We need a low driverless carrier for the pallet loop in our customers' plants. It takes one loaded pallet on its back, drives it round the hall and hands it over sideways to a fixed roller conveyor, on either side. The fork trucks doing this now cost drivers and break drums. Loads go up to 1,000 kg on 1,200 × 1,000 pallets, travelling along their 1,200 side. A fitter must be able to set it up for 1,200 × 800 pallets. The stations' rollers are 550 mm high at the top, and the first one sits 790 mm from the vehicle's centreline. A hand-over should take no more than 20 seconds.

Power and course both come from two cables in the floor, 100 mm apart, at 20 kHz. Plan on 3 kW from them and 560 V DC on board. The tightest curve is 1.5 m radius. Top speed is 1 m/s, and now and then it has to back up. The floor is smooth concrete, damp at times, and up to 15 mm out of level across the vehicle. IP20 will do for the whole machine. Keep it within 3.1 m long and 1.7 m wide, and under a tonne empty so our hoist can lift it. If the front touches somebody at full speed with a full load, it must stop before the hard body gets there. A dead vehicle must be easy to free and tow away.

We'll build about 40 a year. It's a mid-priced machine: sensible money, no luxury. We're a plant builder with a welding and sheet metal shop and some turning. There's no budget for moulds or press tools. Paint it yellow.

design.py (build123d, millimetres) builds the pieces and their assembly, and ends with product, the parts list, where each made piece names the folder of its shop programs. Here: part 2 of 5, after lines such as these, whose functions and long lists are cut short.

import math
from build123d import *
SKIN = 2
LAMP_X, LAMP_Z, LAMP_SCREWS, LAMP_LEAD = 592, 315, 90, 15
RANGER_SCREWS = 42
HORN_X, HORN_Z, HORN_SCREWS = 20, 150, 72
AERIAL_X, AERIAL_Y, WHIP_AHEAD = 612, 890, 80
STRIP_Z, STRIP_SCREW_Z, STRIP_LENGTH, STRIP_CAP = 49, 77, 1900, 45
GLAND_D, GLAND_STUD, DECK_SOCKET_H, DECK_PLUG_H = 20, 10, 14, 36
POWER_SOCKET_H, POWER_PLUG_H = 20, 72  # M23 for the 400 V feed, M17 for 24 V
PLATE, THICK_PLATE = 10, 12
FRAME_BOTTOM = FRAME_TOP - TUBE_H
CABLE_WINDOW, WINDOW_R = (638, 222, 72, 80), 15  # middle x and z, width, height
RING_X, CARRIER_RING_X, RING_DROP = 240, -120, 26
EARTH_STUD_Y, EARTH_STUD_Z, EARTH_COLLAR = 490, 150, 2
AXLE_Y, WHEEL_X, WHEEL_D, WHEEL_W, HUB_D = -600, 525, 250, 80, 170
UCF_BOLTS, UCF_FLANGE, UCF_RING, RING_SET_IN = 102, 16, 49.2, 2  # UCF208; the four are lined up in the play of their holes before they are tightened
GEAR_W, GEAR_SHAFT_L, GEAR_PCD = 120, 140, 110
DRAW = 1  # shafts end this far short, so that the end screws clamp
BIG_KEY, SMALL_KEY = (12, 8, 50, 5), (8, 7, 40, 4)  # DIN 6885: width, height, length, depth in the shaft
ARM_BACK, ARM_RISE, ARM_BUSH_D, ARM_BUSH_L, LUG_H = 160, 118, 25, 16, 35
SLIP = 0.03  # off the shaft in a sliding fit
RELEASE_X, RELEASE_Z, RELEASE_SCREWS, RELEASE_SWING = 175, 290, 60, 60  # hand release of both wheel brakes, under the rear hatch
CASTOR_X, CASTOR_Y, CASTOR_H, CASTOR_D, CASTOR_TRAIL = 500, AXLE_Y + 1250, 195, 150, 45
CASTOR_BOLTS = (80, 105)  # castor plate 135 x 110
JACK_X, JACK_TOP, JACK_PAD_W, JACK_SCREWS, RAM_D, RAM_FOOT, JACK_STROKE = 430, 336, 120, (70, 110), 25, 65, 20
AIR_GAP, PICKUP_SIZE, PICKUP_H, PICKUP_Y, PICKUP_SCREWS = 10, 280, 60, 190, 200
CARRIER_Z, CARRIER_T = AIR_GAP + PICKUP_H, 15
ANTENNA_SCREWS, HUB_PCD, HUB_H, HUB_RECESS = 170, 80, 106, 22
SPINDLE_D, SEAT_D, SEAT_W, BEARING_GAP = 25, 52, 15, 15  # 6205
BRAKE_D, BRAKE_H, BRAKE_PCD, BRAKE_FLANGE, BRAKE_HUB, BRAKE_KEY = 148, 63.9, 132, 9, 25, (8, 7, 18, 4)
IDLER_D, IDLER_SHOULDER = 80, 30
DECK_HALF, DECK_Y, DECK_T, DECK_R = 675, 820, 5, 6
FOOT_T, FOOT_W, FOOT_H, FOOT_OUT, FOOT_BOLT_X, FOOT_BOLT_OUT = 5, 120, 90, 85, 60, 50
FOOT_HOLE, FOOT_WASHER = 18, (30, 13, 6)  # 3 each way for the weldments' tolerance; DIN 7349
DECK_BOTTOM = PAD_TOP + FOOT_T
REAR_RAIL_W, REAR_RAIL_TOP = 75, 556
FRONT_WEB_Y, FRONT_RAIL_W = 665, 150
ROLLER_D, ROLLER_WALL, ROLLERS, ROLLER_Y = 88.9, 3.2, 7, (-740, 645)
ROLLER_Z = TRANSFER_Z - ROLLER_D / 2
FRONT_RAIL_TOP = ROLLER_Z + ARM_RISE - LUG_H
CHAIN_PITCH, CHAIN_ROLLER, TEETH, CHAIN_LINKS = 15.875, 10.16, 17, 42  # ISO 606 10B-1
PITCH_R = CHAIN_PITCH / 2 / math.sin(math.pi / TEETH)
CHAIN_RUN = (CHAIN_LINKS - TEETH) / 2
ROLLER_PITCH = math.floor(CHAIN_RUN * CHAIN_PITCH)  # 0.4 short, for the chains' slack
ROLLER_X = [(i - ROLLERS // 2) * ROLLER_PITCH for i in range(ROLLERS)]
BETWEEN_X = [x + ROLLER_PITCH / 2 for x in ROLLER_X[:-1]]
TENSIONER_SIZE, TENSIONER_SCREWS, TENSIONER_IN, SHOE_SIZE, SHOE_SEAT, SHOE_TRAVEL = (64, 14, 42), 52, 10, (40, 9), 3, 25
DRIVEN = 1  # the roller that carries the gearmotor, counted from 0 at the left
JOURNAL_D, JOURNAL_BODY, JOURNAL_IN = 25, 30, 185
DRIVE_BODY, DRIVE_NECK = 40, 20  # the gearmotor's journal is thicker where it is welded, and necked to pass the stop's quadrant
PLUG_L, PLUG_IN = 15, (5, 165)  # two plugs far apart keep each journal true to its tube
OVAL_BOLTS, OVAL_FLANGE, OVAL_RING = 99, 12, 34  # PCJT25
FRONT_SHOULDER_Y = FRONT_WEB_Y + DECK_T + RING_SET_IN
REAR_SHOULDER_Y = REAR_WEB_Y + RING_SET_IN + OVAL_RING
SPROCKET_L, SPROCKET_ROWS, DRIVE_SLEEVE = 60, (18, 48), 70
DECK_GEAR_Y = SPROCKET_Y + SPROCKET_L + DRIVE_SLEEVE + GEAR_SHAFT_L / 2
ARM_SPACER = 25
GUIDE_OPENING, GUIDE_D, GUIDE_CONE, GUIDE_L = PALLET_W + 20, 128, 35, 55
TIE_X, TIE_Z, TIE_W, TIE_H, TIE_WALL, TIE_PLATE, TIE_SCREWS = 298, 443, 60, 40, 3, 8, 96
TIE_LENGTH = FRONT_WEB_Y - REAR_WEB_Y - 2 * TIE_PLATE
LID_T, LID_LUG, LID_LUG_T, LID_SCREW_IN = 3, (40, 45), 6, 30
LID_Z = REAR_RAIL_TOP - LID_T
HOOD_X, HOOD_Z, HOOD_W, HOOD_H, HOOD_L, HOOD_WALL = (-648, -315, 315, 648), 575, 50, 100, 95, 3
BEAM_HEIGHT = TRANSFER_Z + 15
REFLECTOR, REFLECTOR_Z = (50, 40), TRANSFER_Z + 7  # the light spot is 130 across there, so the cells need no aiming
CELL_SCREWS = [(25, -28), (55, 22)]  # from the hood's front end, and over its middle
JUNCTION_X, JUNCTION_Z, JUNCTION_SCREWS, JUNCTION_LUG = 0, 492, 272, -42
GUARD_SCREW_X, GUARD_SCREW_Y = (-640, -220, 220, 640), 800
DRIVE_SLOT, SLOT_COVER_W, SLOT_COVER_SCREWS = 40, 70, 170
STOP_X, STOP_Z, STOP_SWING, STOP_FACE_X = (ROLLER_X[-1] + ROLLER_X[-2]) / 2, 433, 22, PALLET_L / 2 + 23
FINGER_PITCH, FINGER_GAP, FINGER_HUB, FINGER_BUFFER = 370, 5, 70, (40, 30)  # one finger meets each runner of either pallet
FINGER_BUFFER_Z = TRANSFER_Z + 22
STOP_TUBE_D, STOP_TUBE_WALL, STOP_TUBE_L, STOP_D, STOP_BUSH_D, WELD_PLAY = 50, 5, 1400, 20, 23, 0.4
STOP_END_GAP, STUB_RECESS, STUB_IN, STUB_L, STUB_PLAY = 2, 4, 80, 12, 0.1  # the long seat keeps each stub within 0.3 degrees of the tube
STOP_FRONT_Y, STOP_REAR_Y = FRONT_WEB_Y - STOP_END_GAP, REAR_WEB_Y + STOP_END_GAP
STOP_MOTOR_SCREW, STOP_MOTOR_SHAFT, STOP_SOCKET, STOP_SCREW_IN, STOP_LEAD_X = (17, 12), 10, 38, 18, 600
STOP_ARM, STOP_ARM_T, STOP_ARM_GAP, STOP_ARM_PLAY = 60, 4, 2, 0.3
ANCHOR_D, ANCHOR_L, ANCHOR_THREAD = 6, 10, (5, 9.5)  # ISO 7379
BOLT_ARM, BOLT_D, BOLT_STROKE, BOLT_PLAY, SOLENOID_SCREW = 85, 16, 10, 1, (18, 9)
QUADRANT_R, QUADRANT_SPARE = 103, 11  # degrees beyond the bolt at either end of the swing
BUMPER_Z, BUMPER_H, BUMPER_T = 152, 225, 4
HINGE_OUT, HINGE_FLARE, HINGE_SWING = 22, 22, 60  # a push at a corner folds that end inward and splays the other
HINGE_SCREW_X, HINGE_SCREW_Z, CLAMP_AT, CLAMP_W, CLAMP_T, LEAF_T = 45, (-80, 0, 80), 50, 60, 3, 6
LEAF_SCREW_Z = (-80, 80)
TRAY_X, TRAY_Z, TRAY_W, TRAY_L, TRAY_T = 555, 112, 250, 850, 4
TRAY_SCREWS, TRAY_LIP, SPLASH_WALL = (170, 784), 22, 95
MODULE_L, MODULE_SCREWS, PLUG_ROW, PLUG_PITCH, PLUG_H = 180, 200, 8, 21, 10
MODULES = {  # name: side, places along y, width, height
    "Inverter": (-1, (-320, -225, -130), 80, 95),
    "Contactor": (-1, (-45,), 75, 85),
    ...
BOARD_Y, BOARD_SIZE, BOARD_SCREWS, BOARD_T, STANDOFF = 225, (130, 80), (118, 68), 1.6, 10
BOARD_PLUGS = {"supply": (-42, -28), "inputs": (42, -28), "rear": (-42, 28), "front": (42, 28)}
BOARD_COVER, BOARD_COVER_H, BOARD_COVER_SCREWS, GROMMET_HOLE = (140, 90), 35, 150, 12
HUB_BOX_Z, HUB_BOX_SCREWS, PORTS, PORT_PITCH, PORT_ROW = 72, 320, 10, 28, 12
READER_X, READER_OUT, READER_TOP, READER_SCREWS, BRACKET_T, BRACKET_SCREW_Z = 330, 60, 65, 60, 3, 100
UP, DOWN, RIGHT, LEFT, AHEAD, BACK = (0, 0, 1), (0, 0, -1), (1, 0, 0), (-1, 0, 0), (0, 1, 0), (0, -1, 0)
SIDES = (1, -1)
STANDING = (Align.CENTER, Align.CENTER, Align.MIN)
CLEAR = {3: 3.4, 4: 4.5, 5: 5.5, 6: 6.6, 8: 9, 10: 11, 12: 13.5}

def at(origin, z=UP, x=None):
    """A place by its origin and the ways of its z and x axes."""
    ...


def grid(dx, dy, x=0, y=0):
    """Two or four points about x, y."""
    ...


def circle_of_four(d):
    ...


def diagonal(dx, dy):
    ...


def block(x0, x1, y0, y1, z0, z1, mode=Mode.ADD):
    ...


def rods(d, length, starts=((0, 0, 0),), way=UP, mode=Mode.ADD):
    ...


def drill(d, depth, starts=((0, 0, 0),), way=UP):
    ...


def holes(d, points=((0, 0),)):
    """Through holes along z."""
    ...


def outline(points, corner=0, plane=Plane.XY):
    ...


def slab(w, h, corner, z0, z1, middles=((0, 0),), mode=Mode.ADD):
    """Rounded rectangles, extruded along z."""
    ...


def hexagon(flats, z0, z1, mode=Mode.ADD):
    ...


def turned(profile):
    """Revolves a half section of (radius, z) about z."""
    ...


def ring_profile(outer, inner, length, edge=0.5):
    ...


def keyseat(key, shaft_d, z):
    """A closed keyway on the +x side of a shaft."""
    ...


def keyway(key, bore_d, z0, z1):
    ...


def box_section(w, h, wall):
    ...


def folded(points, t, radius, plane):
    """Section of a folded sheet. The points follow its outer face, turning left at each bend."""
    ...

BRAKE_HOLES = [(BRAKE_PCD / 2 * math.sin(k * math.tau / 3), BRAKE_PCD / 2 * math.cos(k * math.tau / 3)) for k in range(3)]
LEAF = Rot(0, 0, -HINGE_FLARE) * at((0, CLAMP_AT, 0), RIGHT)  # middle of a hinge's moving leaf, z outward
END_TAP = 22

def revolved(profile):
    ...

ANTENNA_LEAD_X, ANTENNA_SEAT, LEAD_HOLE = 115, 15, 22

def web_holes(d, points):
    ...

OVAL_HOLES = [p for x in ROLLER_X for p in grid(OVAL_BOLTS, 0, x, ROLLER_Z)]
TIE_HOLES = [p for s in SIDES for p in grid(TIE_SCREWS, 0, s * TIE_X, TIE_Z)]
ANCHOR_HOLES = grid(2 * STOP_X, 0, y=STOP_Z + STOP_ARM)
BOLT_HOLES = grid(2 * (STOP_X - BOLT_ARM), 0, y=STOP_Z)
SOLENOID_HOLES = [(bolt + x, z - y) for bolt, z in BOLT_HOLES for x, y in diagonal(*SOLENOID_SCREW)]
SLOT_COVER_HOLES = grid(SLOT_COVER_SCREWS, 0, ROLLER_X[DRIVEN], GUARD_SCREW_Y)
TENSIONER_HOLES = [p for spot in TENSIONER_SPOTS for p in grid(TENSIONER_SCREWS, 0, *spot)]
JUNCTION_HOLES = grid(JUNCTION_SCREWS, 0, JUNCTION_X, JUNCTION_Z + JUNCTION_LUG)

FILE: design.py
def deck_rail(width, *top):
    """A folded rail along x; the back of its web lies at y = 0 and its flanges point forward."""
    with BuildPart() as rail:
        extrude(folded([*top, (0, DECK_BOTTOM), (width, DECK_BOTTOM)], DECK_T, DECK_R, Plane.YZ), amount=DECK_HALF, both=True)
        web_holes(CLEAR[10], OVAL_HOLES)
        web_holes(CLEAR[8], TIE_HOLES)
        web_holes(STOP_BUSH_D, grid(2 * STOP_X, 0, y=STOP_Z))
    return rail.part


def make_rear_rail():
    with BuildPart() as rail:
        add(deck_rail(REAR_RAIL_W, (0, LID_Z)))
        web_holes(5, JUNCTION_HOLES)
    return rail.part


def make_rail_lid():
    """The back of the web lies at y = 0"""
    with BuildPart() as lid:
        slab(2 * (DECK_HALF + DECK_T), REAR_RAIL_W - 2, 3, 0, LID_T, [(0, REAR_RAIL_W / 2)])
        holes(CLEAR[6], [(x, DECK_T + LID_SCREW_IN) for x in BETWEEN_X])
    return lid.part


def make_lid_lug():
    """Origin on top of the edge that is welded to the web"""
    width, length = LID_LUG
    with BuildPart() as lug:
        slab(width, length, 2, -LID_LUG_T, 0, [(0, length / 2)])
        holes(6, [(0, LID_SCREW_IN)])
    return lug.part


def make_front_rail():
    with BuildPart() as rail:
        add(deck_rail(FRONT_RAIL_W, (FRONT_RAIL_W, FRONT_RAIL_TOP), (0, FRONT_RAIL_TOP)))
        web_holes(JOURNAL_BODY + 10, [(x, ROLLER_Z) for x in ROLLER_X])
        web_holes(4, SOLENOID_HOLES)
        web_holes(5, ANCHOR_HOLES)
        web_holes(BOLT_D, BOLT_HOLES)
        drill(5, DECK_T, [(x, GUARD_SCREW_Y - FRONT_WEB_Y, FRONT_RAIL_TOP) for x in GUARD_SCREW_X], DOWN)
        drill(5, DECK_T, [(x, y - FRONT_WEB_Y, DECK_BOTTOM) for x, y in SLOT_COVER_HOLES], UP)
        drill(CLEAR[5], DECK_T, [(x, y - FRONT_WEB_Y, DECK_BOTTOM) for x, y in TENSIONER_HOLES], UP)
    return rail.part


def rail_cap(width, top):
    with BuildPart() as cap:
        slab(width, top - DECK_BOTTOM, DECK_R + DECK_T, -DECK_T / 2, DECK_T / 2, [(width / 2, (top + DECK_BOTTOM) / 2)])
    return cap.part


def make_rear_cap():
    with BuildPart() as cap:
        add(rail_cap(REAR_RAIL_W, LID_Z))
        block(0, REAR_RAIL_W, ROLLER_Z, LID_Z, -DECK_T / 2, DECK_T / 2)
    return cap.part


def make_front_cap():
    return rail_cap(FRONT_RAIL_W, FRONT_RAIL_TOP)


def make_rear_foot():
    """The rail stands on the tongue; the two gussets brace its web. Origin under the web."""
    half = FOOT_W / 2
    with BuildPart() as foot:
        extrude(folded([(-half, FOOT_H), (-half, 0), (half, 0), (half, FOOT_H)], FOOT_T, DECK_R, Plane.XZ), amount=FOOT_OUT, dir=BACK)
        extrude(outline([(-FOOT_OUT, 35), (-20, FOOT_H), (-FOOT_OUT, FOOT_H)], plane=Plane.YZ), amount=half, both=True, mode=Mode.SUBTRACT)
        block(20 - half, half - 20, 0, REAR_RAIL_W - 10, 0, FOOT_T)
        holes(FOOT_HOLE, grid(FOOT_BOLT_X, 0, y=-FOOT_BOLT_OUT))
    return foot.part


def make_front_foot():
    """A flat shoe under the chain box"""
    inside = DECK_Y - FRONT_WEB_Y
    with BuildPart() as foot:
        slab(FOOT_W, inside + FOOT_OUT, 8, 0, FOOT_T, [(0, (FOOT_OUT - inside) / 2)])
        holes(FOOT_HOLE, grid(FOOT_BOLT_X, 0, y=FOOT_BOLT_OUT))
    return foot.part


def make_hood():
    with BuildPart() as hood:
        extrude(box_section(HOOD_W, HOOD_H, HOOD_WALL), amount=HOOD_L)
        drill(CLEAR[4], 2 * HOOD_WALL, [(HOOD_W / 2, up, back) for back, up in CELL_SCREWS], LEFT)
    return hood.part


def make_tie():
    with BuildPart() as tie:
        extrude(box_section(TIE_W, TIE_H, TIE_WALL), amount=TIE_LENGTH / 2, both=True)
    return tie.part


def make_tie_plate():
    with BuildPart() as plate:
        slab(TIE_SCREWS + 24, TIE_H + 10, 5, 0, TIE_PLATE)
        holes(8, grid(TIE_SCREWS, 0))
        holes(20)  # drains the zinc bath
    return plate.part


ROLLER_LENGTH = ROLLER_Y[1] - ROLLER_Y[0]
ROLLER_PLUG, DRIVE_PLUG = (ring_profile(ROLLER_D - 2 * ROLLER_WALL - 0.2, body + 0.05, PLUG_L, 1) for body in (JOURNAL_BODY, DRIVE_BODY))
DRIVE_SLEEVE_RING = ring_profile(35, JOURNAL_D + 0.5, DRIVE_SLEEVE)
ARM_SPACER_RING = ring_profile(24, CLEAR[12], ARM_SPACER)


def make_roller_tube():
    with BuildPart() as tube:
        rods(ROLLER_D, ROLLER_LENGTH)
        holes(ROLLER_D - 2 * ROLLER_WALL)
    return tube.part


def make_roller_plug():
    return revolved(ROLLER_PLUG)


def make_drive_plug():
    return revolved(DRIVE_PLUG)


def journal_profile(body, length, d=JOURNAL_D - SLIP, body_d=JOURNAL_BODY):
    """Origin at the shoulder; the thick end is welded in."""
    r, big = d / 2, body_d / 2
    return [(0, -body), (big - 1, -body), (big, 1 - body), (big, 0), (r, 0), (r, length - 1), (r - 1, length), (0, length)]


def necked_profile(body, length):
    plain, big, neck = journal_profile(body, length, body_d=DRIVE_BODY), DRIVE_BODY / 2, JOURNAL_BODY / 2
    return [*plain[:3], (big, neck - big - DRIVE_NECK), (neck, -DRIVE_NECK), (neck, 0), *plain[4:]]


FRONT_BODY = FRONT_SHOULDER_Y - ROLLER_Y[1] + JOURNAL_IN
REAR_JOURNAL = journal_profile(ROLLER_Y[0] - REAR_SHOULDER_Y + JOURNAL_IN, OVAL_RING - DRAW)
FRONT_JOURNAL = journal_profile(FRONT_BODY, OVAL_RING + SPROCKET_L - DRAW)
DRIVE_JOURNAL = necked_profile(FRONT_BODY, OVAL_RING + SPROCKET_L + DRIVE_SLEEVE + GEAR_SHAFT_L - DRAW)
JOURNAL_KEYS = (OVAL_RING + SPROCKET_L / 2, DECK_GEAR_Y - FRONT_SHOULDER_Y)


def keyed_journal(profile, keys):
    with BuildPart() as journal:
        turned(profile)
        for z in keys:
            keyseat(SMALL_KEY, JOURNAL_D, z)
        drill(8, END_TAP, [(0, 0, profile[-1][1])], DOWN)
    return journal.part


def make_rear_journal():
    return revolved(REAR_JOURNAL)


def make_front_journal():
    return keyed_journal(FRONT_JOURNAL, JOURNAL_KEYS[:1])


def make_drive_journal():
    return keyed_journal(DRIVE_JOURNAL, JOURNAL_KEYS)


def make_drive_sleeve():
    return revolved(DRIVE_SLEEVE_RING)


def make_arm_spacer():
    return revolved(ARM_SPACER_RING)


GUIDE_BORE, GUIDE_SCREW_Z = 89.5, (GUIDE_CONE + GUIDE_L) / 2
GUIDE = [(GUIDE_BORE / 2 + 0.5, 0), (47, 0), (GUIDE_D / 2, GUIDE_CONE), (GUIDE_D / 2, GUIDE_L - 2), (GUIDE_D / 2 - 2, GUIDE_L),
         (GUIDE_BORE / 2 + 1, GUIDE_L), (GUIDE_BORE / 2, GUIDE_L - 1), (GUIDE_BORE / 2, 0.5)]


def make_guide_cone():
    with BuildPart() as cone:
        turned(GUIDE)
        drill(8, GUIDE_D / 2, [(GUIDE_D / 2, 0, GUIDE_SCREW_Z)], LEFT)
    return cone.part


STUB_D = STOP_TUBE_D - 2 * STOP_TUBE_WALL - WELD_PLAY
REAR_STUB = journal_profile(STOP_FRONT_Y - STOP_REAR_Y - STOP_TUBE_L + STUB_IN, STUB_L, STOP_D - STUB_PLAY, STUB_D)


def front_stub_profile():
    """Its collar bears on the bush, and leaves a groove for the weld."""
    plain = journal_profile(STUB_IN, STUB_L, STOP_D - STUB_PLAY, STUB_D)
    return [*plain[:3], (STUB_D / 2, -STUB_RECESS), (14, -STUB_RECESS), (14, 0), *plain[4:]]


def make_stop_shaft():
    """Origin at the front end."""
    with BuildPart() as shaft:
        rods(STOP_TUBE_D, STOP_TUBE_L)
        holes(STOP_TUBE_D - 2 * STOP_TUBE_WALL)
        drill(CLEAR[6], STOP_TUBE_D / 2, [(STOP_TUBE_D / 2, 0, STOP_SCREW_IN)], LEFT)
    return shaft.part


def make_rear_stub():
    return revolved(REAR_STUB)


def make_front_stub():
    with BuildPart() as stub:
        turned(front_stub_profile())
        drill(STOP_MOTOR_SHAFT, STOP_SOCKET, [(0, 0, STUB_L)], DOWN)
        with Locations(at((0, 0, STUB_L - STOP_SOCKET), DOWN)):
            Cone(STOP_MOTOR_SHAFT / 2, 0, 0.3 * STOP_MOTOR_SHAFT, align=STANDING, mode=Mode.SUBTRACT)
        drill(6, STOP_D, [(0, 0, -STOP_SCREW_IN)], RIGHT)
    return stub.part


def make_stop_arm():
    """The stop motor's torque arm; y is up."""
    with BuildPart() as arm:
        with BuildSketch():
            Rectangle(48, 38)
            Rectangle(24, STOP_ARM + 14, align=(Align.CENTER, Align.MIN))
            fillet(vertices(), 4)
            with Locations((0, STOP_ARM)):
                SlotCenterToCenter(4, ANCHOR_D + STOP_ARM_PLAY, rotation=90, mode=Mode.SUBTRACT)
        extrude(amount=STOP_ARM_T)
        holes(STOP_BUSH_D + 4)
        holes(4, diagonal(*STOP_MOTOR_SCREW))
    return arm.part


FINGER_PAD_X = STOP_FACE_X + FINGER_BUFFER[1]


def make_stop_finger():
    """Origin on the shaft; x is outward."""
    seat, hub, roller = FINGER_PAD_X + THICK_PLATE - STOP_X, FINGER_HUB / 2, (ROLLER_X[-1] - STOP_X, ROLLER_Z - STOP_Z)
    top = FINGER_BUFFER_Z + FINGER_BUFFER[0] / 2 - STOP_Z
    back, throats = [(110, -19), (165, 4), (seat + 36, 55), (seat + 22, top)], [(seat, roller[1]), (48, hub)]
    with BuildPart() as finger:
        with BuildSketch():
            Polygon((0, -hub), *back, (seat, top), throats[0], roller, throats[1], (0, hub), align=None)
            fillet([vertices().sort_by_distance(corner)[0] for corner in back + throats], 10)
            Circle(hub)
        extrude(amount=PLATE / 2, both=True)
        holes(STOP_TUBE_D + WELD_PLAY)
        holes(ROLLER_D + 2 * FINGER_GAP, [roller])
    return finger.part


def make_finger_pad():
    with BuildPart() as pad:
        slab(FINGER_BUFFER[0], FINGER_BUFFER[0], 8, -THICK_PLATE, 0)
        holes(8)
    return pad.part


def make_lock_lever():
    """A quadrant that holds the bolt back unless the stop is shut; x is outward."""
    with BuildPart() as lever:
        with BuildSketch():
            with BuildLine():
                rim = CenterArc((0, 0), QUADRANT_R, 180 - QUADRANT_SPARE, STOP_SWING + 2 * QUADRANT_SPARE)
                Polyline(rim @ 1, (0, -FINGER_HUB / 2), (0, FINGER_HUB / 2), rim @ 0)
            make_face()
            Circle(FINGER_HUB / 2)
        extrude(amount=THICK_PLATE / 2, both=True)
        holes(STOP_TUBE_D + WELD_PLAY)
        holes(BOLT_D + BOLT_PLAY, [(-BOLT_ARM, 0)])
    return lever.part


DECK_LUG_X = ROLLER_X[DRIVEN] - ARM_BACK


def make_chain_guard():
    """Closes the chain box, and lifts off past the drive and the cables once the arm spacer is out. Its outer face lies at y = 0"""
    top = FRONT_RAIL_TOP + SKIN
    with BuildPart() as guard:
        extrude(folded([(0, DECK_BOTTOM + 3), (0, top), (-35, top)], SKIN, SKIN, Plane.YZ), amount=DECK_HALF - 5, both=True)
        block(DECK_LUG_X - 30, DECK_LUG_X + 30, -40, 1, top - 8, top + 1, Mode.SUBTRACT)
        for x, z, d, slot in ((ROLLER_X[DRIVEN], ROLLER_Z, DRIVE_SLOT, DRIVE_SLOT), *[(s * STOP_LEAD_X, STOP_Z, GROMMET_HOLE, 8) for s in SIDES]):
            drill(d, SKIN, [(x, 0, z)], BACK)
            block(x - slot / 2, x + slot / 2, -SKIN, 0, DECK_BOTTOM, z, Mode.SUBTRACT)
        drill(CLEAR[5], SKIN, [(x, GUARD_SCREW_Y - DECK_Y, top) for x in GUARD_SCREW_X], DOWN)
    return guard.part


def make_slot_cover():
    """Stays on the rail and keeps fingers out of the guard's slot under the drive"""
    face, floor, screws = -SKIN - 1, DECK_BOTTOM + DECK_T, GUARD_SCREW_Y - DECK_Y
    with BuildPart() as cover:
        extrude(folded([(screws, floor), (face, floor), (face, ROLLER_Z)], SKIN, SKIN, Plane.YZ), amount=SLOT_COVER_W / 2, both=True)
        slab(SLOT_COVER_SCREWS + 20, 20, 4, floor, floor + SKIN, [(0, screws)])
        drill(DRIVE_SLOT, SKIN, [(0, face, ROLLER_Z)], BACK)
        drill(CLEAR[5], SKIN, [(s * SLOT_COVER_SCREWS / 2, screws, floor) for s in SIDES], UP)
    return cover.part


# ---------------------------------------------------------------- electrics

def tray(side):
    """Its high inner wall keeps off what the wheels throw up."""
    half, (left, right) = TRAY_W / 2, (SPLASH_WALL, TRAY_LIP)[::side]
    with BuildPart() as piece:
        extrude(folded([(-half, left), (-half, 0), (half, 0), (half, right)], TRAY_T, TRAY_T, Plane.XZ), amount=TRAY_L / 2, both=True)
        holes(CLEAR[6], grid(*TRAY_SCREWS))
        holes(4, [p for s, places, _, _ in MODULES.values() if s == side for y in places for p in grid(MODULE_SCREWS, 0, y=y)])
    return piece.part


def make_power_tray():
    return tray(-1)


def make_control_tray():
    with BuildPart() as piece:
        add(tray(1))
        holes(3, grid(*BOARD_SCREWS, y=BOARD_Y))
        holes(4, grid(BOARD_COVER_SCREWS, 0, y=BOARD_Y))
    return piece.part


def make_output_board():
    with BuildPart() as board:
        Box(*BOARD_SIZE, BOARD_T, align=STANDING)
        holes(3.2, grid(*BOARD_SCREWS))
    return board.part


def make_board_cover():
    """Shuts the board in against the tray."""
    (w, h), screws = BOARD_COVER, grid(BOARD_COVER_SCREWS, 0)
    with BuildPart() as cover:
        slab(w, h, 5, 0, BOARD_COVER_H)
        slab(BOARD_COVER_SCREWS + 12, 12, 5, 0, BOARD_COVER_H)
        slab(w - 2 * SKIN, h - 2 * SKIN, 3, 0, BOARD_COVER_H - SKIN, mode=Mode.SUBTRACT)
        holes(CLEAR[4], screws)
        holes(GROMMET_HOLE, BOARD_PLUGS.values())
    return cover.part


def make_reader_bracket():
    with BuildPart() as bracket:
        extrude(folded([(-READER_OUT - 30, READER_TOP), (0, READER_TOP), (0, BRACKET_SCREW_Z + 15)], BRACKET_T, BRACKET_T, Plane.YZ), amount=45, both=True)
        drill(CLEAR[6], BRACKET_T, [(s * READER_SCREWS / 2, 0, BRACKET_SCREW_Z) for s in SIDES], BACK)
        drill(CLEAR[5], BRACKET_T, [(s * READER_SCREWS / 2, -READER_OUT, READER_TOP) for s in SIDES])
        drill(18, BRACKET_T, [(0, -READER_OUT, READER_TOP)])
    return bracket.part


# ---------------------------------------------------------------- standard parts

HEX_KEY = {3: 2.5, 4: 3, 5: 4, 6: 5, 8: 6, 10: 8, 12: 10, 14: 12}
SMALL_HEX_KEY = {3: 2, 4: 2.5, 5: 3, 6: 4, 8: 5, 10: 6}
WIDE_WASHER = (24, 8.4, 2)  # ISO 7093
NUT_SIZE = {6: (10, 5.2), 8: (13, 6.8), 10: (16, 8.4), 12: (18, 10.8), 20: (24, 4), 22: (27, 5)}


def shank(d, length):
    return [(0, -length), (d / 2 - 0.5, -length), (d / 2, 0.5 - length)]


def make_cap_screw(d, length):
    r = {3: 5.5, 4: 7, 5: 8.5, 6: 10, 8: 13, 10: 16, 12: 18, 14: 21}[d] / 2
    with BuildPart() as screw:
        turned([*shank(d, length), (d / 2, 0), (r, 0), (r, 0.9 * d), (r - 0.1 * d, d), (0, d)])
        hexagon(HEX_KEY[d], 0.45 * d, d, Mode.SUBTRACT)
    return screw.part


def make_button_screw(d, length):
    r, h = {4: 7.6, 5: 9.5, 6: 10.5, 8: 14, 10: 17.5}[d] / 2, 0.55 * d
    with BuildPart() as screw:
        turned([*shank(d, length), (d / 2, 0), (r, 0), (r, 0.15 * h), (0.9 * r, 0.4 * h), (0.7 * r, 0.75 * h), (0.42 * r, h), (0, h)])
        hexagon(SMALL_HEX_KEY[d], 0.4 * h, h, Mode.SUBTRACT)
    return screw.part


def make_countersunk_screw(d, length):
    with BuildPart() as screw:
        turned([*shank(d, length), (d / 2, -0.62 * d), (1.12 * d, 0), (0, 0)])
        hexagon(SMALL_HEX_KEY[d], -0.44 * d, 0, Mode.SUBTRACT)
    return screw.part


def make_set_screw(d, length):
    with BuildPart() as screw:
        turned([*shank(d, length), (d / 2, 0), (0, 0)])
        hexagon(d / 2, -0.39 * d, 0, Mode.SUBTRACT)
    return screw.part


def make_shoulder_screw():
    with BuildPart() as screw:
        turned([*shank(10, 16), (5, 0), (5.98, 0), (5.98, IDLER_SHOULDER), (9, IDLER_SHOULDER), (9, IDLER_SHOULDER + 9), (0, IDLER_SHOULDER + 9)])
        hexagon(6, IDLER_SHOULDER + 4, IDLER_SHOULDER + 9, Mode.SUBTRACT)
    return screw.part


def make_anchor_screw():
    r = (ANCHOR_D - SLIP) / 2
    with BuildPart() as screw:
        turned([*shank(*ANCHOR_THREAD), (2.5, 0), (r, 0), (r, ANCHOR_L), (5, ANCHOR_L), (5, ANCHOR_L + 4.5), (0, ANCHOR_L + 4.5)])
        hexagon(3, ANCHOR_L + 2, ANCHOR_L + 4.5, Mode.SUBTRACT)
    return screw.part


def make_nut(d):
    with BuildPart() as nut:
        hexagon(NUT_SIZE[d][0], 0, NUT_SIZE[d][1])
        holes(d)
    return nut.part


def make_lock_nut(d):
    flats, height = NUT_SIZE[d]
    with BuildPart() as nut:
        hexagon(flats, 0, height)
        turned([(0, height), (0.47 * flats, height), (0.4 * flats, height + 0.3 * d), (0, height + 0.3 * d)])
        holes(d)
    return nut.part


def make_washer(size):
    return revolved(ring_profile(*size, 0.1))


def make_key(key):
    with BuildPart() as piece:
        with BuildSketch(Plane((0, 0, 0), x_dir=UP, z_dir=RIGHT)):
            SlotOverall(key[2], key[0])
        extrude(amount=key[1])
    return piece.part


def make_ring(outer, inner, length):
    return revolved(ring_profile(outer, inner, length, 0.6))


def make_flanged_bush(bore, outer, length, flange):
    wall, tight = (outer - bore) / 2, (outer + 0.06) / 2
    return revolved([(bore / 2 + 0.03, wall - length), (tight, wall - length), (tight, 0), (flange / 2, 0), (flange / 2, wall), (bore / 2 + 0.03, wall)])


def make_standoff():
    with BuildPart() as standoff:
        hexagon(5.5, 0, STANDOFF)
        rods(3, 6, way=DOWN)
        drill(3, 7, [(0, 0, STANDOFF)], DOWN)
    return standoff.part


def make_eye_bolt(d, length):
    with BuildPart() as bolt:
        turned([*shank(d, length), (d / 2, 0), (1.25 * d, 0), (1.25 * d, 0.375 * d), (0.875 * d, 0.75 * d), (0, 0.75 * d)])
        with Locations(at((0, 0, 2.25 * d), AHEAD)):
            Torus(1.75 * d, 0.475 * d)
    return bolt.part


def make_grease_nipple():
    with BuildPart() as nipple:
        turned([*shank(6, 5.5), (3, 3), (2.5, 4.5), (2.5, 6), (3.25, 7), (3.25, 8), (1.6, 10.5), (0, 10.5)])
        hexagon(7, 0, 3)
    return nipple.part


def make_star_knob():
    with BuildPart() as knob:
        turned([*shank(6, 12), (3, 0), (7, 0), (7, 9), (16, 12), (16, 18), (12, 21), (0, 21)])
        with PolarLocations(18, 6):
            Hole(5)
    return knob.part


def make_gland():
    """A spare way for a cable, shut by its plug."""
    with BuildPart() as gland:
        turned([*shank(GLAND_D, GLAND_STUD), (GLAND_D / 2, 7), (12, 7), (12, 20), (9, 25), (0, 25)])
        hexagon(24, 0, 4)
    return gland.part


def bulkhead_socket(d, height):
    with BuildPart() as socket:
        turned([*shank(GLAND_D, GLAND_STUD), (GLAND_D / 2, 0), (d / 2, 0), (d / 2, height), (0, height)])
        hexagon(25, 0, 4)
    return socket.part


def cable_plug(d, socket_h, height):
    r = d / 2
    return revolved([(0, socket_h), (r, socket_h), (r, 5), (r + 2.5, 5), (r + 2.5, socket_h + 6), (r + 0.5, socket_h + 7), (r + 0.5, height - 5), (r - 1.5, height), (0, height)])


def make_deck_socket():
    return bulkhead_socket(17, DECK_SOCKET_H)


def make_deck_plug():
    return cable_plug(17, DECK_SOCKET_H, DECK_PLUG_H)


def make_power_socket():
    return bulkhead_socket(23, POWER_SOCKET_H)


def make_power_plug():
    return cable_plug(23, POWER_SOCKET_H, POWER_PLUG_H)


def make_grommet():
    return revolved([(3, -2), (6.6, -2), (6.6, 0), (6, 0), (6, SKIN), (6.6, SKIN), (5.5, SKIN + 2), (3, SKIN + 2)])


def make_window_grommet():
    _, _, w, h = CABLE_WINDOW
    with BuildPart() as grommet:
        slab(w, h, WINDOW_R, -PLATE / 2, PLATE / 2)
        for z in (PLATE / 2, -PLATE / 2 - 3):
            slab(w + 2, h + 2, WINDOW_R + 1, z, z + 3)
        slab(w - 6, h - 6, WINDOW_R - 3, -PLATE, PLATE, mode=Mode.SUBTRACT)
    return grommet.part


def make_cable_ring():
    with BuildPart() as ring:
        turned([*shank(5, 10), (2.5, 0), (5, 0), (5, 7), (0, 7)])
        with Locations(at((0, 0, RING_DROP), RIGHT)):
            Torus(20, 2)
    return ring.part


EARTH_LUG_T, EARTH_LUG_L = 1, 24


def make_earth_lug():
    with BuildPart() as lug:
        rods(12, EARTH_LUG_T)
        block(-2.5, 2.5, 0, 14, 0, EARTH_LUG_T)
        rods(6, EARTH_LUG_L - 11, [(0, 11, 3.2)], AHEAD)
        holes(6.4)
    return lug.part


def make_earth_stud():
    return revolved([*shank(6, 10), (3, 0), (6, 0), (6, EARTH_COLLAR), (0, EARTH_COLLAR)])


def make_rubber_buffer(d, height):
    return revolved([*shank(8, 10), (4, 0), (d / 2, 0), (d / 2, height), (0, height)])


def make_axle_bearing():
    """UCF208 housing with its outer ring; the back lies on z = 0."""
    with BuildPart() as housing:
        slab(130, 130, 14, 0, UCF_FLANGE)
        turned([(0, UCF_FLANGE), (49.5, UCF_FLANGE), (46, 36), (40, 36), (40, 31), (0, 31)])
        rods(7, 12, [(0, -45, 26)], BACK)  # grease nipple
        drill(90, 10)
        holes(51.9)
        holes(16, grid(UCF_BOLTS, UCF_BOLTS))
    return housing.part


def make_roller_bearing():
    """PCJT25 housing with its outer ring."""
    with BuildPart() as housing:
        with BuildSketch():
            Circle(34)
            SlotCenterToCenter(OVAL_BOLTS, 24)
            Polygon((-54, -11), (-15, -30), (15, -30), (54, -11), (54, 11), (15, 30), (-15, 30), (-54, 11), align=None)
        extrude(amount=OVAL_FLANGE)
        turned([(0, OVAL_FLANGE), (32, OVAL_FLANGE), (31, 26), (26, 26), (26, 24), (0, 24)])
        drill(54, 7)
        holes(33.8)
        holes(11.5, grid(OVAL_BOLTS, 0))
    return housing.part


GRUB_Z = OVAL_RING - 5


def make_roller_bearing_ring():
    with BuildPart() as ring:
        add(make_ring(33.7, JOURNAL_D, OVAL_RING))
        drill(6, 20, [(0, 0, GRUB_Z)], RIGHT)
    return ring.part


def make_tyre():
    return revolved([(HUB_D / 2, 0), (WHEEL_D / 2 - 30, 0), (WHEEL_D / 2 - 3, 3), (WHEEL_D / 2, 6), (WHEEL_D / 2, WHEEL_W - 6), (WHEEL_D / 2 - 3, WHEEL_W - 3), (WHEEL_D / 2 - 30, WHEEL_W), (HUB_D / 2, WHEEL_W)])


def make_sprocket():
    """Two rows for two simplex chains; a tooth gap and the keyway point along +x."""
    seat, tip = CHAIN_ROLLER / 2 + 0.05, PITCH_R + 3.5
    with BuildPart() as sprocket:
        with BuildSketch(mode=Mode.PRIVATE) as gap:
            Circle(seat)
            Polygon((-seat / 2, -0.85 * seat), (5, -8), (5, 8), (-seat / 2, 0.85 * seat), align=None)
        with BuildSketch(*[Plane.XY.offset(z) for z in SPROCKET_ROWS]):
            Circle(tip)
            with PolarLocations(PITCH_R, TEETH):
                add(gap.sketch, mode=Mode.SUBTRACT)
        extrude(amount=4.5, both=True)
        rods(60, SPROCKET_L)
        holes(JOURNAL_D)
        keyway(SMALL_KEY, JOURNAL_D, 0, SPROCKET_L)
    return sprocket.part


def make_chain():
    pins = []
    for n in range(CHAIN_LINKS // 2):
        turn = max(n - CHAIN_RUN, 0) * 2 * math.pi / TEETH
        x, y = min(n / CHAIN_RUN, 1) * ROLLER_PITCH + PITCH_R * math.sin(turn), PITCH_R * math.cos(turn)
        pins += [(x, y, -5), (ROLLER_PITCH - x, -y, -5)]
    with BuildPart() as chain:
        with BuildSketch(Plane.XY.offset(4.85), Plane.XY.offset(-8.3)):
            with Locations((ROLLER_PITCH / 2, 0)):
                SlotCenterToCenter(ROLLER_PITCH, 2 * PITCH_R + 14.7)
                SlotCenterToCenter(ROLLER_PITCH, 2 * PITCH_R - 14.7, mode=Mode.SUBTRACT)
        extrude(amount=3.45)
        rods(CHAIN_ROLLER, 10, pins)
    return chain.part


def make_chain_tensioner():
    with BuildPart() as case:
        Box(*TENSIONER_SIZE, align=STANDING)
        with Locations((0, 0, SHOE_SEAT)):
            Box(SHOE_SIZE[0] + 0.2, SHOE_SIZE[1] + 0.2, TENSIONER_SIZE[2], align=STANDING, mode=Mode.SUBTRACT)
        drill(5, 12, [(x, y, 0) for x, y in grid(TENSIONER_SCREWS, 0)])
    return case.part


def make_tensioner_shoe():
    (length, width), top = SHOE_SIZE, ROLLER_Z - PITCH_R - CHAIN_ROLLER / 2 - DECK_BOTTOM - DECK_T
    with BuildPart() as shoe:
        block(-length / 2, length / 2, -width / 2, width / 2, SHOE_SEAT, top)
        fillet(shoe.edges().filter_by(Axis.Y).group_by(Axis.Z)[-1], 11)
    return shoe.part


# ---------------------------------------------------------------- bought gearmotors: hollow shaft along z, motor along +x

MOTOR_FRONT, MOTOR_BACK, COWL_END, MOTOR_D = 135, 335, 455, 156  # IEC frame 80
TERMINAL_X, TERMINAL_Y, TERMINAL_W = 225, 100, 96
RELEASE_STAY, RELEASE_ARM, RELEASE_R, RELEASE_WAY = 349, 375, 125, Vector(0, 1, 1).normalized()


def along_motor(d, x0, x1, mode=Mode.ADD):
    rods(d, x1 - x0, [(x0, 0, 0)], RIGHT, mode)


def make_gear_case():
    with BuildPart() as case:
        slab(185, 156, 35, -GEAR_W / 2, GEAR_W / 2, [(17.5, 0)])
        along_motor(110, 105, MOTOR_FRONT)
        slab(165, 136, 28, 16 - GEAR_W / 2, GEAR_W / 2 - 16, [(17.5, 0)], Mode.SUBTRACT)
        holes(56.1)
        along_motor(20.1, 90, MOTOR_FRONT, Mode.SUBTRACT)
        for s in SIDES:
            drill(8, 14, [(x, y, s * GEAR_W / 2) for x, y in circle_of_four(GEAR_PCD)], (0, 0, -s))
    return case.part


def make_gear_output(bore, key):
    """Hollow shaft with its bevel wheel."""
    half = GEAR_SHAFT_L / 2
    with BuildPart() as output:
        turned([(bore / 2, -half), (28, -half), (28, -43.9), (34, -43.9), (34, -32), (62, -32), (62, -14), (28, -14), (28, 36), (34, 36), (34, 43.9), (28, 43.9), (28, half), (bore / 2, half)])
        keyway(key, bore, -half, half)
    return output.part


def make_motor_stator():
    with BuildPart() as stator:
        with BuildSketch(Plane.YZ.offset(MOTOR_FRONT + 15)):
            Circle(68)
            with PolarLocations(MOTOR_D / 2 - 6, 24):
                Rectangle(12, 4)
        extrude(amount=MOTOR_BACK - MOTOR_FRONT - 25)
        along_motor(150, MOTOR_FRONT, MOTOR_FRONT + 15)
        along_motor(MOTOR_D, MOTOR_BACK - 10, MOTOR_BACK)
        block(TERMINAL_X - TERMINAL_W / 2, TERMINAL_X + TERMINAL_W / 2, 45, 122, -TERMINAL_W / 2, TERMINAL_W / 2)
        along_motor(71, 165, 305, Mode.SUBTRACT)
        along_motor(20.1, MOTOR_FRONT, MOTOR_BACK, Mode.SUBTRACT)
    return stator.part


def make_motor_rotor():
    with BuildPart() as rotor:
        along_motor(20, 40, 435)
        along_motor(26, 36, 62)  # pinion
        along_motor(70, 180, 290)  # cage
        along_motor(80, MOTOR_BACK + 0.2, MOTOR_BACK + 7)  # brake disc
        along_motor(125, 392, 404)  # fan
    return rotor.part

def make_motor_brake():
    with BuildPart() as brake:
        along_motor(110, MOTOR_BACK, MOTOR_BACK + 48)
        along_motor(84, MOTOR_BACK, MOTOR_BACK + 7.2, Mode.SUBTRACT)
        along_motor(24, MOTOR_BACK, MOTOR_BACK + 48, Mode.SUBTRACT)
    return brake.part


def release_point(x, r):
    return Vector(x, 0, 0) + RELEASE_WAY * r


def make_wheel_brake():
    with BuildPart() as brake:
        add(make_motor_brake())
        rods(10, RELEASE_R - 42, [release_point(x, 50) for x in (RELEASE_STAY, RELEASE_ARM)], RELEASE_WAY)
        rods(2, RELEASE_ARM - RELEASE_STAY, [release_point(RELEASE_STAY, RELEASE_R)], RIGHT)
    return brake.part


def make_motor_encoder():
    with BuildPart() as encoder:
        along_motor(58, 412, COWL_END - 2)
        along_motor(20.1, 412, 437, Mode.SUBTRACT)
    return encoder.part


def make_motor_cowl():
    with BuildPart() as cowl:
        along_motor(MOTOR_D, MOTOR_BACK, COWL_END)
        fillet(cowl.edges().filter_by(GeomType.CIRCLE).sort_by(Axis.X)[-1], 5)
        along_motor(MOTOR_D - 6, MOTOR_BACK, COWL_END - 2, Mode.SUBTRACT)
        drill(11, 4, [(COWL_END, 0, 0)] + [(COWL_END, r * math.cos(k * math.pi / 6), r * math.sin(k * math.pi / 6)) for r in (42, 60) for k in range(12)], LEFT)
    return cowl.part


def make_wheel_cowl():
    with BuildPart() as cowl:
        add(make_motor_cowl())
        with Locations(at(release_point(MOTOR_BACK + 25, MOTOR_D / 2), RELEASE_WAY)):
            Box(54, 12, 20, mode=Mode.SUBTRACT)
    return cowl.part


RELEASE_H, RELEASE_FOOT, RELEASE_CABLES = 36, 4, grid(0, 18, -35)


def make_release_base():
    with BuildPart() as base:
        slab(36, RELEASE_SCREWS + 20, 6, 0, RELEASE_FOOT)
        slab(70, 36, 6, 0, RELEASE_H, [(-15, 0)])
        turned([(0, RELEASE_H), (6, RELEASE_H), (6, RELEASE_H + 10.4), (10, RELEASE_H + 10.4), (10, RELEASE_H + 13), (0, RELEASE_H + 13)])
        holes(CLEAR[6], grid(0, RELEASE_SCREWS))
    return base.part


def make_release_handle():
    with BuildPart() as handle:
        with BuildSketch(Plane.XY.offset(RELEASE_H + 0.2)):
            Circle(16)
            with Locations((80, 0)):
                SlotOverall(160, 18)
        extrude(amount=10)
        holes(12.1)
    return handle.part


STOP_MOTOR_D, STOP_MOTOR_L, STOP_MOTOR_H, STOP_MOTOR_SEAT, STOP_SHAFT_OUT = 36, 135, 38, 31, 36
SOLENOID_L = 65


def make_stop_motor():
    """Its angle head stands on z = 0, and the motor lies along +x between the web and the chains."""
    with BuildPart() as motor:
        slab(44, 34, 3, 0, STOP_MOTOR_H)
        rods(STOP_MOTOR_D, STOP_MOTOR_L - 22, [(22, 0, STOP_MOTOR_H / 2)], RIGHT)
        with Locations(*[(x, y, STOP_MOTOR_H) for x, y in diagonal(*STOP_MOTOR_SCREW)]):
            CounterBoreHole(CLEAR[4] / 2, 3.75, STOP_MOTOR_H - STOP_MOTOR_SEAT)
        drill(STOP_BUSH_D + 4, 2)
        drill(STOP_MOTOR_SHAFT + 0.05, 36)
        drill(30, 10, [(0, 0, 17)])
    return motor.part


def make_stop_motor_shaft():
    with BuildPart() as shaft:
        rods(STOP_MOTOR_SHAFT - SLIP, STOP_SHAFT_OUT + 34, [(0, 0, -STOP_SHAFT_OUT)])
        rods(29, 9.8, [(0, 0, 17.1)])  # bevel wheel
        block(STOP_MOTOR_SHAFT / 2 - 1, STOP_MOTOR_SHAFT, -5, 5, -STOP_SHAFT_OUT, 20 - STOP_SHAFT_OUT, Mode.SUBTRACT)
    return shaft.part


def make_lock_solenoid():
    with BuildPart() as solenoid:
        slab(50, 30, 3, 0, SOLENOID_L)
        drill(BOLT_D, 40 + BOLT_STROKE)
        holes(CLEAR[4], diagonal(*SOLENOID_SCREW))
    return solenoid.part


def make_lock_bolt():
    d = BOLT_D - 0.08
    return revolved([*shank(d, DECK_T + BOLT_STROKE), (d / 2, 40), (0, 40)])


# ---------------------------------------------------------------- bought running gear

def make_castor_plate():
    """Origin on the floor under the swivel."""
    with BuildPart() as plate:
        slab(110, 135, 12, CASTOR_H - PLATE, CASTOR_H)
        turned([(0, 150), (22, 150), (22, 153.9), (15, 153.9), (15, 176), (46, 176), (46, CASTOR_H - PLATE), (0, CASTOR_H - PLATE)])
        drill(CLEAR[12], PLATE, [(x, y, CASTOR_H) for x, y in grid(*CASTOR_BOLTS)], DOWN)
    return plate.part


def make_castor_fork():
    with BuildPart() as fork:
        leg = outline([(-CASTOR_TRAIL - 22, 58), (-CASTOR_TRAIL + 15, 52), (45, 146), (45, 164), (-55, 164)], plane=Plane.YZ)
        extrude(leg, amount=63, both=True)
        block(-55, 55, -100, 100, 0, 154, Mode.SUBTRACT)
        rods(88, 11.9, [(0, 0, 164)])
        drill(30.1, 30, [(0, 0, 150)])
        rods(20, 140, [(-70, -CASTOR_TRAIL, CASTOR_D / 2)], RIGHT)
    return fork.part


def make_castor_wheels():
    r = CASTOR_D / 2
    half = [(30, 3), (r - 3, 3), (r, 6), (r, 50), (r - 3, 53), (r - 16, 53), (r - 20, 38), (30, 38), (28, 54.8), (10.05, 54.8)]
    return revolved(half + [(a, -z) for a, z in half[::-1]])


JACK_H, JACK_MOTOR_D, JACK_MOTOR_L, JACK_LEAD = 50, 46, 175, 130


def make_jack():
    """Hangs under z = 0; the motor points along -x."""
    with BuildPart() as jack:
        slab(JACK_SCREWS[0] + 20, JACK_SCREWS[1] + 20, 8, -PLATE, 0)
        slab(80, 80, 15, -JACK_H, 0)
        rods(JACK_MOTOR_D, JACK_MOTOR_L, [(0, 0, -JACK_H / 2)], LEFT)
        drill(RAM_D + 0.1, JACK_H - 6, [(0, 0, -JACK_H)])
        holes(CLEAR[8], grid(*JACK_SCREWS))
    return jack.part


def make_jack_ram():
    """Its foot spans the beam from web to web."""
    length = JACK_TOP - FRAME_BOTTOM
    return revolved([*shank(RAM_FOOT, length), (RAM_FOOT / 2, -JACK_H - 1), (RAM_D / 2, -JACK_H - 1), (RAM_D / 2, -6), (0, -6)])


def make_pivot_brake():
    with BuildPart() as brake:
        turned(ring_profile(BRAKE_D, 43, BRAKE_H, 1))
        drill(121, 10, [(0, 0, BRAKE_FLANGE)])
        holes(6.4, BRAKE_HOLES)
    return brake.part


def make_pivot_brake_rotor():
    with BuildPart() as rotor:
        rods(119, 10, [(0, 0, BRAKE_FLANGE)])
        rods(42, BRAKE_HUB, [(0, 0, BRAKE_FLANGE)])
        holes(SPINDLE_D)
        keyway(BRAKE_KEY, SPINDLE_D, 0, BRAKE_H)
    return rotor.part


def make_idler():
    r = IDLER_D / 2
    return revolved([(6, 0.2), (14, 0.2), (14, 3), (r - 3, 3), (r, 6), (r, 24), (r - 3, 27), (14, 27), (14, IDLER_SHOULDER - 0.2), (6, IDLER_SHOULDER - 0.2)])


def make_pickup():
    """Potted E-core, coils and tuning capacitors; its top lies at z = 0."""
    with BuildPart() as pickup:
        slab(PICKUP_SIZE, PICKUP_SIZE, 15, -PICKUP_H, 0)
        rods(20, CARRIER_T + 5)
        drill(8, 18, [(x, y, 0) for x, y in grid(PICKUP_SCREWS, PICKUP_SCREWS)], DOWN)
    return pickup.part


def make_track_antenna():
    with BuildPart() as antenna:
        slab(270, 90, 8, 10 - PICKUP_H, 0)
        rods(16, CARRIER_T + 5, [(ANTENNA_LEAD_X, 0, 0)])
        holes(CLEAR[6], grid(ANTENNA_SCREWS, 0))
        drill(12, PICKUP_H, [(x, y, -ANTENNA_SEAT) for x, y in grid(ANTENNA_SCREWS, 0)], DOWN)
    return antenna.part


def make_reader():
    with BuildPart() as reader:
        slab(80, 80, 8, -40, 0)
        rods(14, 15)
        drill(5, 12, [(x, y, 0) for x, y in grid(READER_SCREWS, 0)], DOWN)
    return reader.part


# ---------------------------------------------------------------- bought electrics; each stands on z = 0

def plug_spot(n):
    row, column = divmod(n, PLUG_ROW)
    return (column - (PLUG_ROW - 1) / 2) * PLUG_PITCH, row * PLUG_PITCH


def port_x(n):
    return (n - (PORTS - 1) / 2) * PORT_PITCH


def make_module(name):
    """A sealed unit with two fixing ears and keyed plugs on top"""
    _, _, width, height = MODULES[name]
    rows = 2 if name == "Safety controller" else 1
    with BuildPart() as module:
        slab(MODULE_L, width, 4, 0, height)
        slab(MODULE_SCREWS + 16, width - 10, 4, 0, 3)
        with Locations(*[(*plug_spot(n), height) for n in range(rows * PLUG_ROW)]):
            Box(17, 16, PLUG_H, align=STANDING)
        holes(CLEAR[4], grid(MODULE_SCREWS, 0))
    return module.part


HUB_BOX_H = 40


def make_distributor():
    with BuildPart() as box:
        slab(HUB_BOX_SCREWS - 24, 50, 5, 0, HUB_BOX_H - 15)
        slab(HUB_BOX_SCREWS + 16, 24, 5, 0, 4)
        rods(15, HUB_BOX_H, [(port_x(n), s * PORT_ROW, 0) for n in range(PORTS) for s in SIDES])
        holes(CLEAR[5], grid(HUB_BOX_SCREWS, 0))
    return box.part


JUNCTION_GLANDS, JUNCTION_END, JUNCTION_GLAND_OUT = (28, 0, -24), 148, 32


def make_junction_box():
    with BuildPart() as box:
        slab(250, 105, 7, 8, 66)
        slab(246, 101, 6, 66, 67)
        slab(250, 105, 7, 67, 85)  # lid
        chamfer(box.edges().group_by(Axis.Z)[-1], 2)
        slab(240, 95, 4, 11, 82, mode=Mode.SUBTRACT)
        slab(40, 18, 4, 0, 10, grid(JUNCTION_SCREWS - 22, 0, y=JUNCTION_LUG))
        for s in SIDES:
            rods(17, JUNCTION_END - 125, [(s * 125, y, JUNCTION_GLAND_OUT) for y in JUNCTION_GLANDS], (s, 0, 0))
        drill(7, 2, [(x, y, 85) for x, y in grid(228, 83)], DOWN)
        holes(CLEAR[5], grid(JUNCTION_SCREWS, 0, y=JUNCTION_LUG))
    return box.part


CELL_W, CELL_BACK = 30, 70


def make_photocell():
    """Drawn in the frame of its hood."""
    wall = HOOD_W / 2 - HOOD_WALL
    with BuildPart() as cell:
        block(wall - CELL_W, wall, -38, 38, 12, CELL_BACK)
        rods(14, 3, [(0, BEAM_HEIGHT - HOOD_Z, 9)])  # lens
        rods(12, 15, [(wall - CELL_W / 2, -20, CELL_BACK)])  # plug
        drill(4, 10, [(wall, up, back) for back, up in CELL_SCREWS], LEFT)
    return cell.part


def make_reflector():
    with BuildPart() as reflector:
        slab(*REFLECTOR, 3, 0, 4)
    return reflector.part


LAMP_SEAT = 12


def make_lamp():
    with BuildPart() as lamp:
        slab(118, 56, 12, 0, 26)
        fillet(lamp.edges().group_by(Axis.Z)[-1], 6)
        with Locations(*[(x, y, 26) for x, y in grid(LAMP_SCREWS, 0)]):
            CounterBoreHole(CLEAR[4] / 2, 4.2, 26 - LAMP_SEAT)
    return lamp.part


def make_ranger():
    with BuildPart() as ranger:
        slab(58, 52, 7, 0, 26)
        chamfer(ranger.edges().group_by(Axis.Z)[-1], 2)
        rods(30, 38, [(0, -19, 20)], AHEAD)  # window
        with Locations(*[(x, y, 26) for x, y in grid(RANGER_SCREWS, 0)]):
            CounterBoreHole(CLEAR[4] / 2, 4.2, 26 - LAMP_SEAT)
    return ranger.part


HORN_DEPTH = 55


def make_horn():
    with BuildPart() as horn:
        slab(HORN_SCREWS + 16, 20, 6, 0, 10)
        rods(56, HORN_DEPTH)
        holes(5, grid(HORN_SCREWS, 0))
    return horn.part


BARREL = 30


def barrel():
    """The M22 x 1.5 neck and the contact body of a panel device."""
    rods(22, 13, way=DOWN)
    rods(19, BARREL, way=DOWN)


def make_stop_button():
    with BuildPart() as body:
        barrel()
        rods(30, 4)
        drill(16.1, 24, [(0, 0, 4)], DOWN)
    return body.part


def make_stop_button_head():
    return revolved([(0, -16), (8, -16), (8, 8), (20, 8), (20, 13), (17, 17), (10, 19), (0, 20)])


def make_optic():
    with BuildPart() as optic:
        barrel()
        slab(76, 44, 3, 0, 4)
        slab(60, 28, 3, 3.5, 4, mode=Mode.SUBTRACT)
    return optic.part


def make_rear_sensor():
    with BuildPart() as sensor:
        barrel()
        slab(38, 27, 10, 0, 6)
    return sensor.part


def make_display():
    with BuildPart() as display:
        barrel()
        slab(150, 70, 5, 0, 12)
        slab(112, 46, 2, 10, 12, mode=Mode.SUBTRACT)
    return display.part


def make_display_face():
    with BuildPart() as face:
        slab(112, 46, 2, 10, 11)
        slab(50, 22, 2, 10, 11, [(0, 6)], Mode.SUBTRACT)
        slab(12, 8, 2, 11, 12, grid(24, 0, y=-14) + grid(72, 0, y=-14))
    return face.part


def make_key_switch():
    with BuildPart() as switch:
        barrel()
        rods(32, 14)
        block(-11, 11, -1.5, 1.5, 14, 34)
    return switch.part


def make_main_switch():
    with BuildPart() as switch:
        barrel()
        slab(48, 48, 4, 0, 5)
        rods(34, 14)
        block(-6, 6, -42, 20, 8, 28)
    return switch.part


SWITCH_BLOCK_W, SWITCH_BLOCK_L = 45, 70


def make_switch_block():
    """The main switch's contacts; its ring holds the handle in the panel."""
    with BuildPart() as contacts:
        slab(SWITCH_BLOCK_W, SWITCH_BLOCK_W, 4, 0, SWITCH_BLOCK_L)
        drill(22, BARREL)
    return contacts.part


def make_pendant_socket():
    with BuildPart() as socket:
        barrel()
        slab(62, 40, 6, 0, 5)
        rods(32, 22)
    return socket.part


def make_reset_button():
    with BuildPart() as button:
        barrel()
        rods(28, 5)
        rods(20, 8)
    return button.part


def make_aerial():
    """A whip on a long, low base, with its lead looped beside the sleeve."""
    with BuildPart() as aerial:
        slab(50, 170, 20, 0, 40, [(0, 20)])
        fillet(aerial.edges().group_by(Axis.Z)[-1], 12)
        barrel()
        for d, height in ((16, 120), (8, 187)):
            rods(d, height, [(0, WHIP_AHEAD, 0)])
        with BuildSketch(Plane.YZ):
            with Locations((WHIP_AHEAD, 48)):
                Circle(2.5)
        revolve(axis=Axis((0, 0, 80), BACK), revolution_arc=180)
    return aerial.part


def make_contact_strip():
    """Hollow rubber edge with its switching core; its foot is squeezed in the rail."""
    with BuildPart() as strip:
        with BuildSketch():
            with Locations((5, 0)):
                Rectangle(4.2, 28.8)
            with Locations((8, 0)):
                Rectangle(4, 13.6)
            with Locations((22, -4)):
                RectangleRounded(26, 42, 8)
        extrude(amount=STRIP_LENGTH / 2, both=True)
        slab(18, 32, 6, 5 - STRIP_LENGTH / 2, STRIP_LENGTH / 2 - 5, [(23, -4)], Mode.SUBTRACT)
    return strip.part


STRIP_CAP_POCKET = 30


def make_strip_cap():
    """Seals the edge's end and keeps it in its rail; the rear one's hollow takes the slack of the lead."""
    with BuildPart() as cap:
        extrude(outline([(0, -25), (35, -25), (35, 20), (8, 39), (0, 39)], 3), amount=STRIP_CAP / 2, both=True)
        block(0, STRIP_CAP_POCKET, -16, 19, 3 - STRIP_CAP / 2, STRIP_CAP / 2 - 3, Mode.SUBTRACT)
    return cap.part


HINGE_KNUCKLE, HINGE_TAIL = 60, 20


def make_hinge_base():
    """Fixed leaf, spring barrels and pin; origin on the pin at mid height."""
    half = BUMPER_H / 2
    with BuildPart() as base:
        block(-60, 0, -HINGE_OUT, 4 - HINGE_OUT, -half, half)
        block(-60, -38, -HINGE_OUT, 0, -18, 18, Mode.SUBTRACT)  # for the switch
        for s in SIDES:
            rods(26, half - HINGE_KNUCKLE, [(0, 0, s * HINGE_KNUCKLE)], (0, 0, s))
            block(-10, 0, -HINGE_OUT, 0, s * HINGE_KNUCKLE, s * half)
        rods(10, BUMPER_H, [(0, 0, -half)])
        drill(CLEAR[6], 4, [(-HINGE_SCREW_X, -HINGE_OUT, z) for z in LEAF_SCREW_Z], AHEAD)
    return base.part


def make_hinge_leaf():
    """Moving leaf, with the cam that holds the switch pressed."""
    half = HINGE_KNUCKLE - 0.2
    with BuildPart() as leaf:
        Cylinder(13, 2 * half)
        with Locations(LEAF):
            Box(CLAMP_W + 8, BUMPER_H, LEAF_T)
            with Locations((-CLAMP_AT + 12, 0)):
                Box(12, 2 * half, LEAF_T)
            with Locations(*[(0, z) for z in HINGE_SCREW_Z]):
                Hole(3, LEAF_T)
        with BuildSketch():
            with Locations((-HINGE_TAIL / 2, 0)):
                SlotOverall(HINGE_TAIL, 8)
        extrude(amount=12, both=True)
        holes(10.1)
    return leaf.part


SWITCH_H, PLUNGER_D, PLUNGER_STROKE = 30, 10, 3
